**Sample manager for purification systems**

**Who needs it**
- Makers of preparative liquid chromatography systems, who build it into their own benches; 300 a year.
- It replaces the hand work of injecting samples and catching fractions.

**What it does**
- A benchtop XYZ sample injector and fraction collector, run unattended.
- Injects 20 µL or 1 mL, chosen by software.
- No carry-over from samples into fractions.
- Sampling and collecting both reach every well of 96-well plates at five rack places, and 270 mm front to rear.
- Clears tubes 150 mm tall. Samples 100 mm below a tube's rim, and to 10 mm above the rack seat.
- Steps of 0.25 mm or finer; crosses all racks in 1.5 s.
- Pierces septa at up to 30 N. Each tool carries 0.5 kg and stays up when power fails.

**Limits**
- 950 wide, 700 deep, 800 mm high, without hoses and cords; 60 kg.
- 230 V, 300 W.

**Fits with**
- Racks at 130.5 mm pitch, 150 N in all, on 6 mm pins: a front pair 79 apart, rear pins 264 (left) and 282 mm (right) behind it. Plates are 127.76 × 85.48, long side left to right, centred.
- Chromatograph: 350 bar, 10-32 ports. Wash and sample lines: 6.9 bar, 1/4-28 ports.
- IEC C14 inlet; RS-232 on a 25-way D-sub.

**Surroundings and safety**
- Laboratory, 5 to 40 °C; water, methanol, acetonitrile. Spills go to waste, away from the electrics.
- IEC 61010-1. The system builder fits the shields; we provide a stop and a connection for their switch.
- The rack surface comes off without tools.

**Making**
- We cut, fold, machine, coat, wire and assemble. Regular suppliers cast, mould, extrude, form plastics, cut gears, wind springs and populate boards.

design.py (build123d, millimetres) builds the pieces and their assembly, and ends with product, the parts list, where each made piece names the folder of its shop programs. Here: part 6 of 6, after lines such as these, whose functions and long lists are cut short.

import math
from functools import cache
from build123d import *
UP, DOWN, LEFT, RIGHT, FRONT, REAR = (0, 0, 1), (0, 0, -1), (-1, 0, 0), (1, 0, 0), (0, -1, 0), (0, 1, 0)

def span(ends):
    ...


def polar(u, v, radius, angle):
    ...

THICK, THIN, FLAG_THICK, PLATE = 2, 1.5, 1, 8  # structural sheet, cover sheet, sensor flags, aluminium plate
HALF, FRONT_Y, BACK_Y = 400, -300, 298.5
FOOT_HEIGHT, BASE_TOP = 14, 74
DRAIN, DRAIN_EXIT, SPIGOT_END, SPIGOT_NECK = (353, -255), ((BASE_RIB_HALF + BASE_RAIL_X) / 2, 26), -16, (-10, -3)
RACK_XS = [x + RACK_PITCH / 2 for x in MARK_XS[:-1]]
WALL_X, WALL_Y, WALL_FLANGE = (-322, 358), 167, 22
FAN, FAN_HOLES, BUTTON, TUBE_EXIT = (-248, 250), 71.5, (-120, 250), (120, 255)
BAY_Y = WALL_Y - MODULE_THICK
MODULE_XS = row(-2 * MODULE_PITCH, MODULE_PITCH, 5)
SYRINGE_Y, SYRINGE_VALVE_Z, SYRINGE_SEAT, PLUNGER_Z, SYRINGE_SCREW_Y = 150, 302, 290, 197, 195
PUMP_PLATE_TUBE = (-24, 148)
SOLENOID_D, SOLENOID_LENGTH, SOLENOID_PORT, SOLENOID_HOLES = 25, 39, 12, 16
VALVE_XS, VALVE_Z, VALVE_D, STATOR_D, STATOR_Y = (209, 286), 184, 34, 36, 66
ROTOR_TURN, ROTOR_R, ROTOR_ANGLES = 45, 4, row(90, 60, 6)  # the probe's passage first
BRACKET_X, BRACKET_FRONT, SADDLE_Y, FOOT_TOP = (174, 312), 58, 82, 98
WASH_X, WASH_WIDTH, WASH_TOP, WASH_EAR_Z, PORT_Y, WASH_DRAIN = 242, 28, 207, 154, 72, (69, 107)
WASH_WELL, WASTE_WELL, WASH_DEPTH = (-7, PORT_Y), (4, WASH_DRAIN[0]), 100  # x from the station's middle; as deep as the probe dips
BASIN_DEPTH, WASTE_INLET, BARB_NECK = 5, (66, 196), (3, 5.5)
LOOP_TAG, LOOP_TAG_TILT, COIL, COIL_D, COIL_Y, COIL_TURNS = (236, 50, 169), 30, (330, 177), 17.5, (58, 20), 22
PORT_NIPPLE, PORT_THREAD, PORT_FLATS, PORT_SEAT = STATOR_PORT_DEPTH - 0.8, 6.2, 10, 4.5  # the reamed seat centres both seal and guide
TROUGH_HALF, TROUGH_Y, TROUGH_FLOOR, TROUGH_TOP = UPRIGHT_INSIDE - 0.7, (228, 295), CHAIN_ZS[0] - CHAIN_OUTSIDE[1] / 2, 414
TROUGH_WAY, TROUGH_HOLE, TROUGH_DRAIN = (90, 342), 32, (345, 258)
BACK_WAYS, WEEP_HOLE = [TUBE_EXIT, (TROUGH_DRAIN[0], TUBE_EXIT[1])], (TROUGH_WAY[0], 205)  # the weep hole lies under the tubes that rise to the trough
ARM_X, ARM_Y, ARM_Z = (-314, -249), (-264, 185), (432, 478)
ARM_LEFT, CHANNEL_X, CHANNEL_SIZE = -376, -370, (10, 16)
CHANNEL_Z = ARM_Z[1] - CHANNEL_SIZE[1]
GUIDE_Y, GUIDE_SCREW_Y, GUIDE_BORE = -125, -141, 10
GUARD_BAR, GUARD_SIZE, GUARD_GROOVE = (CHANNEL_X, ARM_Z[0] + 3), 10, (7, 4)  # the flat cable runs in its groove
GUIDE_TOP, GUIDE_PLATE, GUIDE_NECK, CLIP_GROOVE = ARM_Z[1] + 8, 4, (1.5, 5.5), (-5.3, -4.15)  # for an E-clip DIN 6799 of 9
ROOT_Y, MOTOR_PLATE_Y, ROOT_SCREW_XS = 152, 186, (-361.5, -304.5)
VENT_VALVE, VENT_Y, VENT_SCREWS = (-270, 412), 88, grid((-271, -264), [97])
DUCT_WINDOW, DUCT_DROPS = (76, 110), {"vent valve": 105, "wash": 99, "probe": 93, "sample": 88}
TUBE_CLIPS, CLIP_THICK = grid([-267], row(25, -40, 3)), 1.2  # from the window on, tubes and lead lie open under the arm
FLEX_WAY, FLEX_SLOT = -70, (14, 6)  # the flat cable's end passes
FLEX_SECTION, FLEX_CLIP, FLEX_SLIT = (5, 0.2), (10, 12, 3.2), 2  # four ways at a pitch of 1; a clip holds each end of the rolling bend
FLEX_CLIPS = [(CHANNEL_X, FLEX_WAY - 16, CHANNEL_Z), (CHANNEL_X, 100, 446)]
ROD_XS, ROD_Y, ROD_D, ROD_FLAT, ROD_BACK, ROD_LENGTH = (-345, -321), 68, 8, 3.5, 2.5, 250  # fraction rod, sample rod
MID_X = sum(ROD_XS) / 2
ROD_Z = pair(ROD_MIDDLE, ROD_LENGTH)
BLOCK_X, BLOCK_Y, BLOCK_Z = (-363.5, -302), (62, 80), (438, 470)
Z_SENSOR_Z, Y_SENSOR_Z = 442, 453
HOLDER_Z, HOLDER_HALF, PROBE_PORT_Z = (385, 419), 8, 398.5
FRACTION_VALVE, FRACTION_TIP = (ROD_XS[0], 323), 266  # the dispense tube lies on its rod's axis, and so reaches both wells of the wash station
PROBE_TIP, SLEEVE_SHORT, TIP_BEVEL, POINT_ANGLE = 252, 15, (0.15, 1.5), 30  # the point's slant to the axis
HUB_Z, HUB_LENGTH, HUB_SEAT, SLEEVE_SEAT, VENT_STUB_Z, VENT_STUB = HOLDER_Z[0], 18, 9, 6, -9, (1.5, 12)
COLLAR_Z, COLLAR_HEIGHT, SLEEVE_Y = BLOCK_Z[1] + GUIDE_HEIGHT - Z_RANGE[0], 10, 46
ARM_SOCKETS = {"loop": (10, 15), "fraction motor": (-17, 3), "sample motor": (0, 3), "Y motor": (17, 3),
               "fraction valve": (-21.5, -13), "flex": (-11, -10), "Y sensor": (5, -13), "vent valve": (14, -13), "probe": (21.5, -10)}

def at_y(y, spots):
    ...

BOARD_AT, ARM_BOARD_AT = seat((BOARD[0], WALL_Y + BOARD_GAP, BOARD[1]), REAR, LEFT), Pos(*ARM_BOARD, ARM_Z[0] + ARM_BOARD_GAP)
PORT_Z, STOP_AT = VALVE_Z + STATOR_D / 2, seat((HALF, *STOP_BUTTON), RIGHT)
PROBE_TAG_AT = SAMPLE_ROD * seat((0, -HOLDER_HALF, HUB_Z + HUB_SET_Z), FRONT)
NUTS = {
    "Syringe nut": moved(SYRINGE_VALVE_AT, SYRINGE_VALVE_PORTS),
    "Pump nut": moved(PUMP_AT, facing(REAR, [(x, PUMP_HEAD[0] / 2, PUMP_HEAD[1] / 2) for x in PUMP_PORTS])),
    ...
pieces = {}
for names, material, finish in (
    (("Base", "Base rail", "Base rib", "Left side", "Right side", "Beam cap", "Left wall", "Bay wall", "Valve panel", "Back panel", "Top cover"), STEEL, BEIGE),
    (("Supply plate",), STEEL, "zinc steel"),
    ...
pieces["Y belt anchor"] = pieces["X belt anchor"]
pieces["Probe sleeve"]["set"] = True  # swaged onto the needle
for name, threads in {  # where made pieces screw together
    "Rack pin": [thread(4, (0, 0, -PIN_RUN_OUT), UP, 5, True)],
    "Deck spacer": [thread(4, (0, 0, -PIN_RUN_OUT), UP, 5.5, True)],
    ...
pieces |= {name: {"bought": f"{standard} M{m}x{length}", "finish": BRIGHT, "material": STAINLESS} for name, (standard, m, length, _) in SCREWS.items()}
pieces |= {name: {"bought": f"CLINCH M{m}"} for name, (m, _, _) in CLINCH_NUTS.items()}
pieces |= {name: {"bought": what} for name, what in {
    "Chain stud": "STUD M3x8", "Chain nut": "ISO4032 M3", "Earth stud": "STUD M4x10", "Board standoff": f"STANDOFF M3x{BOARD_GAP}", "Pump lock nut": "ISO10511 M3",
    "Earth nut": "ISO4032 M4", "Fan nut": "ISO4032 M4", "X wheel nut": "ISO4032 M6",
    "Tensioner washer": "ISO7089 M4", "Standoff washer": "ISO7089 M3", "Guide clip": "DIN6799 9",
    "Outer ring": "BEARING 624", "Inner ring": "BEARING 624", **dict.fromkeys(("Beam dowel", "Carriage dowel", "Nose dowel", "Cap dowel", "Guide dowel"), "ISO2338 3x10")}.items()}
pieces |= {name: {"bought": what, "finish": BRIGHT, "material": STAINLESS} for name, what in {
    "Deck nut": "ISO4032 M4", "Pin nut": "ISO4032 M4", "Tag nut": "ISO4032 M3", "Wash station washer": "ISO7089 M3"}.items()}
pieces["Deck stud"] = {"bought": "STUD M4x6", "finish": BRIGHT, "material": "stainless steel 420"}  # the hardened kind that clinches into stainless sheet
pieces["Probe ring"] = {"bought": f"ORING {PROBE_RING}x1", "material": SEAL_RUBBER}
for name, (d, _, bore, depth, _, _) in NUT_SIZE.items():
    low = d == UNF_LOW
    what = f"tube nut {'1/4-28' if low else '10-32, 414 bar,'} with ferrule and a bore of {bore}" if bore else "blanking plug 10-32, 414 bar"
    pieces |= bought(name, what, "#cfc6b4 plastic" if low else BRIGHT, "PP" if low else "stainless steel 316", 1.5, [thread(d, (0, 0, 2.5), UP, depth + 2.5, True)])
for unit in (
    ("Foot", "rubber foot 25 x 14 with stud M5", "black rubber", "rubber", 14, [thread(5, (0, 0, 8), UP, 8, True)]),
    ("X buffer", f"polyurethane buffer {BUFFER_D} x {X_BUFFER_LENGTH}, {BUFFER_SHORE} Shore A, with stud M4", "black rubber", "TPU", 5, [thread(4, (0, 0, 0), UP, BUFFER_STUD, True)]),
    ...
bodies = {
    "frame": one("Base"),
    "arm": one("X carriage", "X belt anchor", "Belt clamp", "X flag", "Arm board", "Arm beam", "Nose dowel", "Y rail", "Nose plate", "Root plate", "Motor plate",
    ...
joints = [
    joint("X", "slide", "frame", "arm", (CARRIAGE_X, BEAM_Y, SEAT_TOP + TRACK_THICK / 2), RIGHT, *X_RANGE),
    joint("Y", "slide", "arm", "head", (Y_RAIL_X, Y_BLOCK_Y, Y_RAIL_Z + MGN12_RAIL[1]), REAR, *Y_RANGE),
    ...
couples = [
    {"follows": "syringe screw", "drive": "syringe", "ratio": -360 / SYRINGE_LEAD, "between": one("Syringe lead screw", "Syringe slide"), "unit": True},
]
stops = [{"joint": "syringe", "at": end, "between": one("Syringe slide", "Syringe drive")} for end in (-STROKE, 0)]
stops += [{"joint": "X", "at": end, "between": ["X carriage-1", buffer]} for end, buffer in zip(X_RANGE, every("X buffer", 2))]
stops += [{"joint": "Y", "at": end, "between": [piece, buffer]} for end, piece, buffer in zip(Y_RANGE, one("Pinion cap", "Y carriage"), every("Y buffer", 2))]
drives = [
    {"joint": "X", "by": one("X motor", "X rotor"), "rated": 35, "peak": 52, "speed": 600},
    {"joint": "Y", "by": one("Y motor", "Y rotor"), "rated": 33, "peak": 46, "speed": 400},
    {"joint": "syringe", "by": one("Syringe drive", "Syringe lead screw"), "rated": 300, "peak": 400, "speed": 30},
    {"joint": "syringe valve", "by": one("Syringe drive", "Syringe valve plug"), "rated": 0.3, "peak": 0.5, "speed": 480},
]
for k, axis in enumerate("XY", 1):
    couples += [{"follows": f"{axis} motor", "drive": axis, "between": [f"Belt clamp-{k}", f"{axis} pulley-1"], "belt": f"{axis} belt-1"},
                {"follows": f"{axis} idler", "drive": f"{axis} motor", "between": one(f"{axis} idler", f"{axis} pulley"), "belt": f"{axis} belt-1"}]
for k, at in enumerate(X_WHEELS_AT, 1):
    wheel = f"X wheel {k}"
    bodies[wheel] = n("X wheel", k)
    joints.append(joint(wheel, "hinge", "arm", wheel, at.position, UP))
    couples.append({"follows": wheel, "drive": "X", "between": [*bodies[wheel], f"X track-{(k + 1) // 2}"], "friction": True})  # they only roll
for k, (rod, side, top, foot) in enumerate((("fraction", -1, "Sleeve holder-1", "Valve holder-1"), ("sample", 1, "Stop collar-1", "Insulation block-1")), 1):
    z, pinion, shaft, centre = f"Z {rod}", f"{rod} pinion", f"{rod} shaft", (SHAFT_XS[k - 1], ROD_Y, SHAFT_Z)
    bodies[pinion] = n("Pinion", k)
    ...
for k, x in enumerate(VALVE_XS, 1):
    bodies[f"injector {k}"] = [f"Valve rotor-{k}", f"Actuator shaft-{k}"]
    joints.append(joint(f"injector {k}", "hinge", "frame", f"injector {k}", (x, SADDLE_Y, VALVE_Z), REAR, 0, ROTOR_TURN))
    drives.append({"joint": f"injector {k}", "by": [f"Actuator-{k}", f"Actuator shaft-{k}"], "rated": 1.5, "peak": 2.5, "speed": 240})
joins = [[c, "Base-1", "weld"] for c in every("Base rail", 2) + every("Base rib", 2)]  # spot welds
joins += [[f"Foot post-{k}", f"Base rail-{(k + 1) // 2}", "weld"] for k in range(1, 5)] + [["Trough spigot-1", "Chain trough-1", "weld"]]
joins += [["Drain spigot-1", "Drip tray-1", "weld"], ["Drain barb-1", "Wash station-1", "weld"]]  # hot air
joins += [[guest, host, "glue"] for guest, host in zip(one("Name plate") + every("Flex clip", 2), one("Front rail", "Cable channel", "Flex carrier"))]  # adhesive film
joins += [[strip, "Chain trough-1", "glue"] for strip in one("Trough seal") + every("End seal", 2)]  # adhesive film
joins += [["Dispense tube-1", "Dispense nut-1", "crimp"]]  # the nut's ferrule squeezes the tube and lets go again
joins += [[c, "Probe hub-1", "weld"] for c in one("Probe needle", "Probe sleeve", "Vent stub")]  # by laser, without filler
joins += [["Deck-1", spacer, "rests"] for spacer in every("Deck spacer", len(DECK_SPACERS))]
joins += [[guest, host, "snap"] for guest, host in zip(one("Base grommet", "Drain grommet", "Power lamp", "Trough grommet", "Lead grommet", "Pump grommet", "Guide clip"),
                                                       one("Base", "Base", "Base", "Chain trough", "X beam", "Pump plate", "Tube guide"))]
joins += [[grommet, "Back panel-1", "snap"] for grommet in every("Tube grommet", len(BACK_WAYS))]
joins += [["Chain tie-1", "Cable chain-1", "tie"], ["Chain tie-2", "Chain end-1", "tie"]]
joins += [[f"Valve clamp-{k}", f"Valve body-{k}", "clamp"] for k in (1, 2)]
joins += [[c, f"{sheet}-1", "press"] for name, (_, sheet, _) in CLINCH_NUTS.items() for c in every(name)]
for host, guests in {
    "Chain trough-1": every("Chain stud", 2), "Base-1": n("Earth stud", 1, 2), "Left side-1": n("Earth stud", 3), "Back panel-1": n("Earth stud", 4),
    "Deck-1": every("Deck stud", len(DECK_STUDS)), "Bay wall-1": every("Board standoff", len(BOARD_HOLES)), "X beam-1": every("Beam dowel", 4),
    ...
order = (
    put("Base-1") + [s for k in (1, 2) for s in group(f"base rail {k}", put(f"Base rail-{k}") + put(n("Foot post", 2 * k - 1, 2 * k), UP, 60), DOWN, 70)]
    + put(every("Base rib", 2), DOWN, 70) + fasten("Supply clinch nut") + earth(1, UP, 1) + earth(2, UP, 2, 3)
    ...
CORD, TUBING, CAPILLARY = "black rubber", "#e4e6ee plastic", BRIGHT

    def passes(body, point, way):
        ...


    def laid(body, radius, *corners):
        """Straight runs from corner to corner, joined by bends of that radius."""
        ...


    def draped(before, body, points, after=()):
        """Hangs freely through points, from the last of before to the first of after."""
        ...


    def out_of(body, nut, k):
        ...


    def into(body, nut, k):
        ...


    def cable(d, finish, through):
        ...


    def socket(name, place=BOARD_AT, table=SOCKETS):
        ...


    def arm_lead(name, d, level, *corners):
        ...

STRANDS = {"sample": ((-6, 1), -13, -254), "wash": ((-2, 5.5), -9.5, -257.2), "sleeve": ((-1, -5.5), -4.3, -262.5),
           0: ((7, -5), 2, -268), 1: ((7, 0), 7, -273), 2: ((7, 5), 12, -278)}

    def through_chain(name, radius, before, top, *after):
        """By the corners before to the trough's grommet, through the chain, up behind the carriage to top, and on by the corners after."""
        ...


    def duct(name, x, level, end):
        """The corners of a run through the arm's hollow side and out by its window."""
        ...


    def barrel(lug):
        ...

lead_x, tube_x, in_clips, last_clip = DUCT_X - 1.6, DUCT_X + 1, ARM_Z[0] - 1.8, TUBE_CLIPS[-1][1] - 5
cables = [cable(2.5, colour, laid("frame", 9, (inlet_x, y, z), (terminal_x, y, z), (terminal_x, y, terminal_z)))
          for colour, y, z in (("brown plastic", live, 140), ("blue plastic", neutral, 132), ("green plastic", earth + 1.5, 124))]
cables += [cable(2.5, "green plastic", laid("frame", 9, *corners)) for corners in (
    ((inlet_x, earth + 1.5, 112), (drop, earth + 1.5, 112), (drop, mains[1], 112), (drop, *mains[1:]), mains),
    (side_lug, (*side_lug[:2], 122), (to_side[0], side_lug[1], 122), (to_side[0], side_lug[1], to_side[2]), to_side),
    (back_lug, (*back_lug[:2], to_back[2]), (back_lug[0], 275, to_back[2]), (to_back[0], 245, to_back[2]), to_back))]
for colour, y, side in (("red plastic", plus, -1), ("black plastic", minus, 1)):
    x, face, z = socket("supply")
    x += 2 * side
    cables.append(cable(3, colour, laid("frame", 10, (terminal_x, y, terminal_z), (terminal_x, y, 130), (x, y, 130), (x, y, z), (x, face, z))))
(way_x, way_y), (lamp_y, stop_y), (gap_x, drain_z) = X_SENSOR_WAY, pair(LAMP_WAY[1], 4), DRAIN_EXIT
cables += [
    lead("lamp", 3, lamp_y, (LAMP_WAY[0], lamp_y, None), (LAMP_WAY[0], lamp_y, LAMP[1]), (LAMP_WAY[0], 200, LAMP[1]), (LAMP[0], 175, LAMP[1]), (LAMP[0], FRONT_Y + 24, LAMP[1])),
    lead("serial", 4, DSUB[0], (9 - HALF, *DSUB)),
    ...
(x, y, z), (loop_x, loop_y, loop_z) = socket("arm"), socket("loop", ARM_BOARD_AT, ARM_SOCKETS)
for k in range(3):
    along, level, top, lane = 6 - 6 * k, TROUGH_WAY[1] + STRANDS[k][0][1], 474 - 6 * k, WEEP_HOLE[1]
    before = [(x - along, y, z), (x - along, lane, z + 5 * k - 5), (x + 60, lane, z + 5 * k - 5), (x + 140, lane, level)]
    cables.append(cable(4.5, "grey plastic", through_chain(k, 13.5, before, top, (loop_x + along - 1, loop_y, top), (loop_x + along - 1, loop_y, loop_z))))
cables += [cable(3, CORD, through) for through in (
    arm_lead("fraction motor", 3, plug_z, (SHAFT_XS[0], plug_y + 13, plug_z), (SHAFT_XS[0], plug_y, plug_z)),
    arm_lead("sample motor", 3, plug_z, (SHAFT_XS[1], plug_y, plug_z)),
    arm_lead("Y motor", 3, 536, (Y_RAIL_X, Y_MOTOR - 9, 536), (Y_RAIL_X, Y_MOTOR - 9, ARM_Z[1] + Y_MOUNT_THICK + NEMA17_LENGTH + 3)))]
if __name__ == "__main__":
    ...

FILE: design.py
    cables.append(cable(2, CORD, arm_lead("Y sensor", 2, 483, (MID_X + 4, ROOT_Y - 7, 483), (MID_X + 4, ROOT_Y - 7, Y_SENSOR_Z + 3))))
    cables.append(cable(1.6, CORD, arm_lead("vent valve", 1.6, 482, (lead_x, 228, 482), (lead_x, 205, 450), *duct("vent valve", lead_x, 450, 424),
                                            (VENT_VALVE[0], 101, 424), (VENT_VALVE[0], 101, VENT_VALVE[1]), (VENT_VALVE[0], VENT_Y + 7, VENT_VALVE[1]))))
    through = draped(arm_lead("probe", 2, 487, (lead_x, 224, 487), (lead_x, 203, 459.5), *duct("probe", lead_x, 459.5, in_clips), (lead_x, last_clip, in_clips)),
                     "arm", [(-255, -82, 416), (-252, -82, 395), (-249, -52, 345), (-259, -20, 298)])
    cables.append(cable(2, "#33322f plastic", draped(through, "sample rod", [(-271, 10, 295), (-281, 40, 350), (-290, 54, 381)],
                                                     [passes("sample rod", barrel(PROBE_TAG_AT), -Plane(PROBE_TAG_AT).x_dir)])))

    # the flat cable: through the channel's floor at half travel, from clip to clip in a rolling bend of R 10.9 that runs in the guard bar's groove, and on to both Z sensors
    (_, fixed_y, under), (_, moving_y, carried) = ((x, y, z - FLEX_SLIT) for x, y, z in FLEX_CLIPS)
    in_groove, in_channel, bend_y = ARM_Z[0] + GUARD_SIZE - GUARD_GROOVE[1] + FLEX_SECTION[1], CHANNEL_Z + 3.5, fixed_y - 14
    x, y, z = socket("flex", ARM_BOARD_AT, ARM_SOCKETS)  # a lying FFC socket at a pitch of 1, with its mouth to the front
    flat = laid("arm", 3.5, (x, y, z + 1), (x, y - 10, z + 1), (x, y - 10, 480), (CHANNEL_X, 200, 480), (CHANNEL_X, 180, 480), (CHANNEL_X, 166, in_channel),
                (CHANNEL_X, FLEX_WAY + 4, in_channel), (CHANNEL_X, FLEX_WAY - 4, under), (CHANNEL_X, bend_y, under))
    flat += [passes("arm", (CHANNEL_X, bend_y - (under - in_groove) / 2, (under + in_groove) / 2), DOWN), passes("arm", (CHANNEL_X, bend_y, in_groove), REAR)]
    flat += [passes("head", (CHANNEL_X, moving_y - 46, in_groove), REAR)]
    cables += [cable(FLEX_SECTION[1], "#b9772a plastic", flat + laid("head", 3, (CHANNEL_X, moving_y - 7, carried), (CHANNEL_X, moving_y + 12, carried),
                                                                     (x - 4, moving_y + 12, carried), (x - 4, BLOCK_Y[1] + 11, carried))) for x in ROD_XS]

    # the black sleeve with the fraction valve's supply and waste tubes, from the back panel to the fraction rod; the valve's lead joins it on the arm
    # Behind the back panel its tubes run on to the detector and the waste bottle
    sleeve_z, sleeve_x, bridge = CHANNEL_Z + 8, ROD_XS[0], (CHANNEL_X + 21, 245, 508)
    before = [(TUBE_EXIT[0], BACK_Y + 2, TUBE_EXIT[1]), (TUBE_EXIT[0], WEEP_HOLE[1], TUBE_EXIT[1]), (TROUGH_WAY[0] + STRANDS["sleeve"][0][0], WEEP_HOLE[1], 295)]
    fixed = through_chain("sleeve", 19, before, bridge[2], (STRANDS["sleeve"][2], *bridge[1:]), bridge)
    onward = laid("arm", 19, bridge, (CHANNEL_X, *bridge[1:]), (CHANNEL_X, 188, 492), (CHANNEL_X, 150, sleeve_z),
                  (CHANNEL_X, FLEX_WAY, sleeve_z), (CHANNEL_X, GUIDE_Y, sleeve_z - 4), (CHANNEL_X, GUIDE_Y, GUIDE_TOP + 6))
    onward = draped(onward, "arm", [(-357, -119, 519), (-341, -108, 548), (-321, -88, 579)])
    onward = draped(onward, "fraction rod", [(-302, -60, 606), (-299, -30, 655), (-315, -5, 700), (-337, 26, 714)],
                    [passes("fraction rod", (sleeve_x, SLEEVE_Y, z), DOWN) for z in (ROD_Z[1] + 10, 424)])
    sleeve = fixed[:-1] + onward + [passes("fraction rod", (sleeve_x, SLEEVE_Y, 385), DOWN)]
    cables.append(cable(6, CORD, sleeve))
    level = FRACTION_VALVE[1]
    for k, points in ((1, [(sleeve_x, 55, 364)]), (2, [(-359, 52, 360), (-375, 64, level + 11)])):
        cables.append(cable(2, TUBING, draped(sleeve, "fraction rod", points, into("fraction rod", "Fraction valve nut", k))))
    wrap = draped(onward[-1:], "fraction rod", [(-332, 39, 405), (-308, 27, 399), (-291, 17, 380), (-301, 10, 354), (-326, 8, 341), (-342, 6, 358),
                                                (-345, 16, 374), (-348, 29, 377), (-350, 39, 366)],
                  [passes("fraction rod", (sleeve_x, 48, level + SOLENOID_D / 2), DOWN)])
    cables += [cable(1.6, CORD, arm_lead("fraction valve", 1.6, bridge[2], bridge)[:-1] + onward + wrap[1:]), cable(5, CORD, wrap)]

    # wash pump, syringe and the two wash valves
    def on_panel(*spots):
        return at_y(SYRINGE_Y, spots)

    def stub(nut, k, x):
        # The two solvent inlets are cut short; in use they run on to the bottles
        through = out_of("frame", nut, k)
        return through + [["frame", [x, *through[0][1][1:]], through[0][2]]]

    cables += [cable(3, TUBING, through) for through in (
        stub("Wash valve nut", 3, 88), stub("Wash valve nut", 1, 168),
        draped(out_of("frame", "Wash valve nut", 2), "frame", on_panel((123, 290), (112, 314), (88, 326), (66, 312), (60, 280)), into("frame", "Pump nut", 2)),
        draped(out_of("frame", "Pump nut", 1), "frame", at_y(SYRINGE_Y + 5, [(56, 277), (45, 322), (23, 342), (-11, 343), (-33, 329)]), into("frame", "Syringe nut", 2)),
        draped(out_of("frame", "Syringe nut", 1), "frame", at_y(SYRINGE_Y - 4, [(45, 322), (85, 329), (125, 315), (145, 280)]) + [(146, 159.5, 243), (143, 159.5, 222), (131, 154, 193)],
               into("frame", "Wash valve nut", 5)))]

    # the sample tube to the probe's needle; the wash tube to the vent valve, and on to the probe's sleeve
    hole_x, hole_z, port_y = MODULE_XS[3] + PUMP_PLATE_TUBE[0], PUMP_PLATE_TUBE[1], BAY_Y - SOLENOID_PORT
    before = [NUTS["Wash valve nut"][5][0], (hole_x, port_y, hole_z), (hole_x, 195, hole_z), (hole_x, 195, 270), (TROUGH_WAY[0] + STRANDS["sample"][0][0], WEEP_HOLE[1], 315)]
    through = through_chain("sample", 10, before, 464, *duct("sample", tube_x, 464, in_clips), (tube_x, last_clip, in_clips))
    through = draped(through, "arm", [(-253, -88, 420), (-249, -106, 404), (-238, -112, 396), (-225, -96, 390), (-220, -52, 376), (-200, -10, 349)])
    cables.append(cable(3, TUBING, draped(through, "sample rod", [(-232, 30, 366), (-262, 36, 384), (-278, 56, 396)], into("sample rod", "Probe nut", 1))))
    through = draped(out_of("frame", "Wash valve nut", 4), "frame", [(166, 151, 157), (183, 152, 172)], [passes("frame", (189, WALL_Y, 176), REAR)])
    before = [(189, WALL_Y + 1, 176), (189, 184, 176), (189, 184, 290), (130, WEEP_HOLE[1], TROUGH_WAY[1] + STRANDS["wash"][0][1] + 5)]
    vent_x, vent_y = VENT_VALVE[0] + 36, VENT_Y - SOLENOID_PORT
    through += through_chain("wash", 9.5, before, 455, (tube_x, 250, 455), *duct("wash", tube_x, 455, VENT_VALVE[1]),
                             (vent_x, DUCT_DROPS["wash"], VENT_VALVE[1]), (vent_x, vent_y, VENT_VALVE[1]), NUTS["Vent valve nut"][0][0])
    cables.append(cable(3, TUBING, through))
    rise_x, rise_y = lead_x - 2, TUBE_CLIPS[0][1] + 18
    through = out_of("arm", "Vent line nut", 1) + laid("arm", 5.5, (VENT_VALVE[0], vent_y, 389), (VENT_VALVE[0], vent_y, 383), (rise_x, rise_y, 383), (rise_x, rise_y, in_clips),
                                                       (rise_x, last_clip, in_clips))
    through = draped(through, "arm", [(-256, -70, 422), (-244, -78, 408), (-232, -92, 400), (-218, -94, 395), (-214, -76, 384), (-222, -55, 370), (-200, -8, 345)])
    cables.append(cable(1.6, TUBING, draped(through, "sample rod", [(-238, 36, 356), (-285, 60, 368)],
                                            [passes("sample rod", (ROD_XS[1] + r, ROD_Y, HUB_Z + VENT_STUB_Z), LEFT) for r in (VENT_STUB[1] + 3, VENT_STUB[1])])))

    # the injectors' capillaries: the 20 uL loop with its tag, the coiled 1 mL loop, the waste lines, the feeds from the cross
    # All are stainless steel capillaries bought for 414 bar
    # The lines to the columns and from the chromatograph's pump, and the drain hose, end beside the bracket
    # The cross feeds both injectors; the chromatograph's own column selector, outside this unit, opens the way through one column at a time.
    slope = Vector(polar(0, 0, 11, LOOP_TAG_TILT)[0], 0, polar(0, 0, 11, LOOP_TAG_TILT)[1])
    tag = [passes("frame", Vector(LOOP_TAG) + slope * side, -slope) for side in (1, -1)]
    small = draped(draped(out_of("frame", "Stator nut", 2), "frame", [(207, 46, 189), (225, 44, 191), (241, 47, 190), (251, 50, 182)], tag), "frame",
                   [(220, 48, 161), (213, 46, 163), (213, 48, 172)], into("frame", "Stator nut", 5))
    quarters = 4 * COIL_TURNS
    coil = [passes("frame", (x, COIL_Y[0] + span(COIL_Y) * k / quarters, z), (u, 0, w)) for k in range(quarters + 1)
            for (x, z), (u, w) in [(polar(*COIL, COIL_D / 2, 90 - 90 * k), polar(0, 0, 1, -90 * k))]]
    large = draped(draped(out_of("frame", "Stator nut", 7), "frame", [(284, 48, 188), (301, 47, 188), (316, 54, 187)], coil), "frame",
                   [(339, 14, 178), (331, 13, 172), (329, 28, 175), (329, 56, 176), (322, 66, 170), (315, 57, 166), (312, 47, 168), (298, 47, 174)], into("frame", "Stator nut", 10))

    def bent(nut, k, reach, *corners):
        """A capillary bent tight, from a nut on."""
        mouth, tip = out_of("frame", nut, k)
        return [mouth] + laid("frame", 5, tip[1], Vector(tip[1]) + Vector(tip[2]) * reach, *corners)

    def waste(k, side, *corners):
        x, (y, z) = WASH_X + side * (WASH_WIDTH / 2 + 5.5), WASTE_INLET
        return bent("Stator nut", k, 5.5, *corners, (x, 52.5, z), (x, y, z), (WASH_X + WASTE_WELL[0] + 2 * side, y, z))

    feed = into("frame", "Stator nut", 8)
    feed_x, _, feed_z = feed[0][1]
    cables += [cable(1.6, CAPILLARY, through) for through in (
        small, large, waste(1, -1), waste(6, 1, (286, 52.5, WASTE_INLET[1])),
        bent("Cross nut", 2, 5.5, (291.1, 40, 197.1), (feed_x, 40, feed_z), feed[0][1]) + feed[1:],
        draped(out_of("frame", "Cross nut", 3), "frame", [(321, 48, 193), (312, 42, 167), (285, 44, 158), (250, 44, 156), (218, 41, 156), (199, 42, 162), (199, 47, 173)], into("frame", "Stator nut", 3)),
        draped(out_of("frame", "Stator nut", 4), "frame", [(209, 51, 177), (209, 52, 162), (218, 52, 153), (256, 50, 150), (280, 52, 142), (312, 54, 150), (326, 72, 160), (340, 90, 165)]),
        draped(out_of("frame", "Stator nut", 9), "frame", [(286, 51, 177), (287, 51, 166), (298, 52, 157), (316, 55, 156), (328, 74, 168), (342, 90, 175)]),
        draped(out_of("frame", "Cross nut", 1), "frame", [(328, 58, 229), (340, 70, 222), (343, 88, 205)]))]
    barb_x = WASH_X + WASH_WIDTH / 2
    cables.append(cable(6, TUBING, draped([passes("frame", (x, *WASH_DRAIN), RIGHT) for x in (barb_x + 7, BRACKET_X[1] + 4)], "frame", [(350, 71, 104), (385, 70, 100)])))
    # the tray's drain hose, between rib and rail to the rear skirt; in use it runs on to the waste bottle
    cables.append(cable(10, TUBING, laid("frame", 30, (*DRAIN, BASE_TOP + SPIGOT_NECK[1]), (*DRAIN, drain_z), (gap_x, DRAIN[1] + 80, drain_z), (gap_x, BACK_Y + 1.5, drain_z))))
    # the trough's drain hose, out through the back panel; it too runs on to the waste bottle
    (x, y), z = TROUGH_DRAIN, BACK_WAYS[1][1]
    cables.append(cable(10, TUBING, laid("frame", 30, (x, y, TROUGH_FLOOR - THIN + SPIGOT_NECK[1]), (x, y, z), (x, BACK_Y + 1.5, z))))

    def over(x, y, rod=1):
        """Joint values that put the probe, or with rod 0 the dispense tube, over that spot of the deck."""
        return {"X": x - ROD_XS[rod], "Y": y - ROD_Y}

    show = [
        {"move": over(RACK_XS[4], -120), "seconds": 1.3},  # to a sample
        {"move": {"Z sample": -150}, "seconds": 0.6},
        {"move": {"syringe": -45}, "seconds": 0.6},
        {"move": {"Z sample": 0}, "seconds": 0.6},
        {"move": over(VALVE_XS[1], PORT_Y), "seconds": 0.6},  # to the preparative injector
        {"move": {"Z sample": PORT_Z - PORT_NIPPLE - PROBE_TIP}, "seconds": 0.3},
        {"move": {"syringe": 0}, "seconds": 0.5},
        {"move": {"injector 2": ROTOR_TURN, "injector 1": ROTOR_TURN, "syringe valve": 240, "Z sample": 0}, "seconds": 0.6},
        {"move": over(WASH_X + WASTE_WELL[0], WASTE_WELL[1], rod=0), "seconds": 0.3},  # to rinse the dispense tube into the waste well
        {"move": {"Z fraction": WASH_TOP - BASIN_DEPTH - 4 - FRACTION_TIP}, "seconds": 0.3},
        {"move": {"Z fraction": 0}, "seconds": 0.3},
        {"move": over(RACK_XS[1], -190, rod=0), "seconds": 1},  # to collect a fraction
        {"move": {"Z fraction": -120}, "seconds": 0.5},
        {"move": {"Z fraction": 0}, "seconds": 0.5},
    ]
    product = {
        "name": "Liquid handling sample manager", "yearly": 300, "pieces": pieces, "bodies": bodies, "joins": joins, "joints": joints, "stops": stops,
        "couples": couples, "drives": drives, "cables": cables, "order": order, "show": show,
        "tools": [{"on": "Probe needle-1", "at": [ROD_XS[1], ROD_Y, PROBE_TIP], "payload_kg": 0.5},
                  {"on": "Dispense tube-1", "at": [ROD_XS[0], ROD_Y, FRACTION_TIP], "payload_kg": 0.5}],
        "carries": [{"on": ["Deck-1"], "newtons": 150}],  # five full racks
        "spec": {"size": [815, 600, None], "grams": 54400, "volts": 230, "watts": 300,
                 "flows": [{"of": "water", "bar": 6.9, "in": [ROD_XS[1] + 3, ROD_Y, PROBE_PORT_Z], "out": [ROD_XS[1], ROD_Y, PROBE_TIP + 3], "bore": 0.75}]},
    }
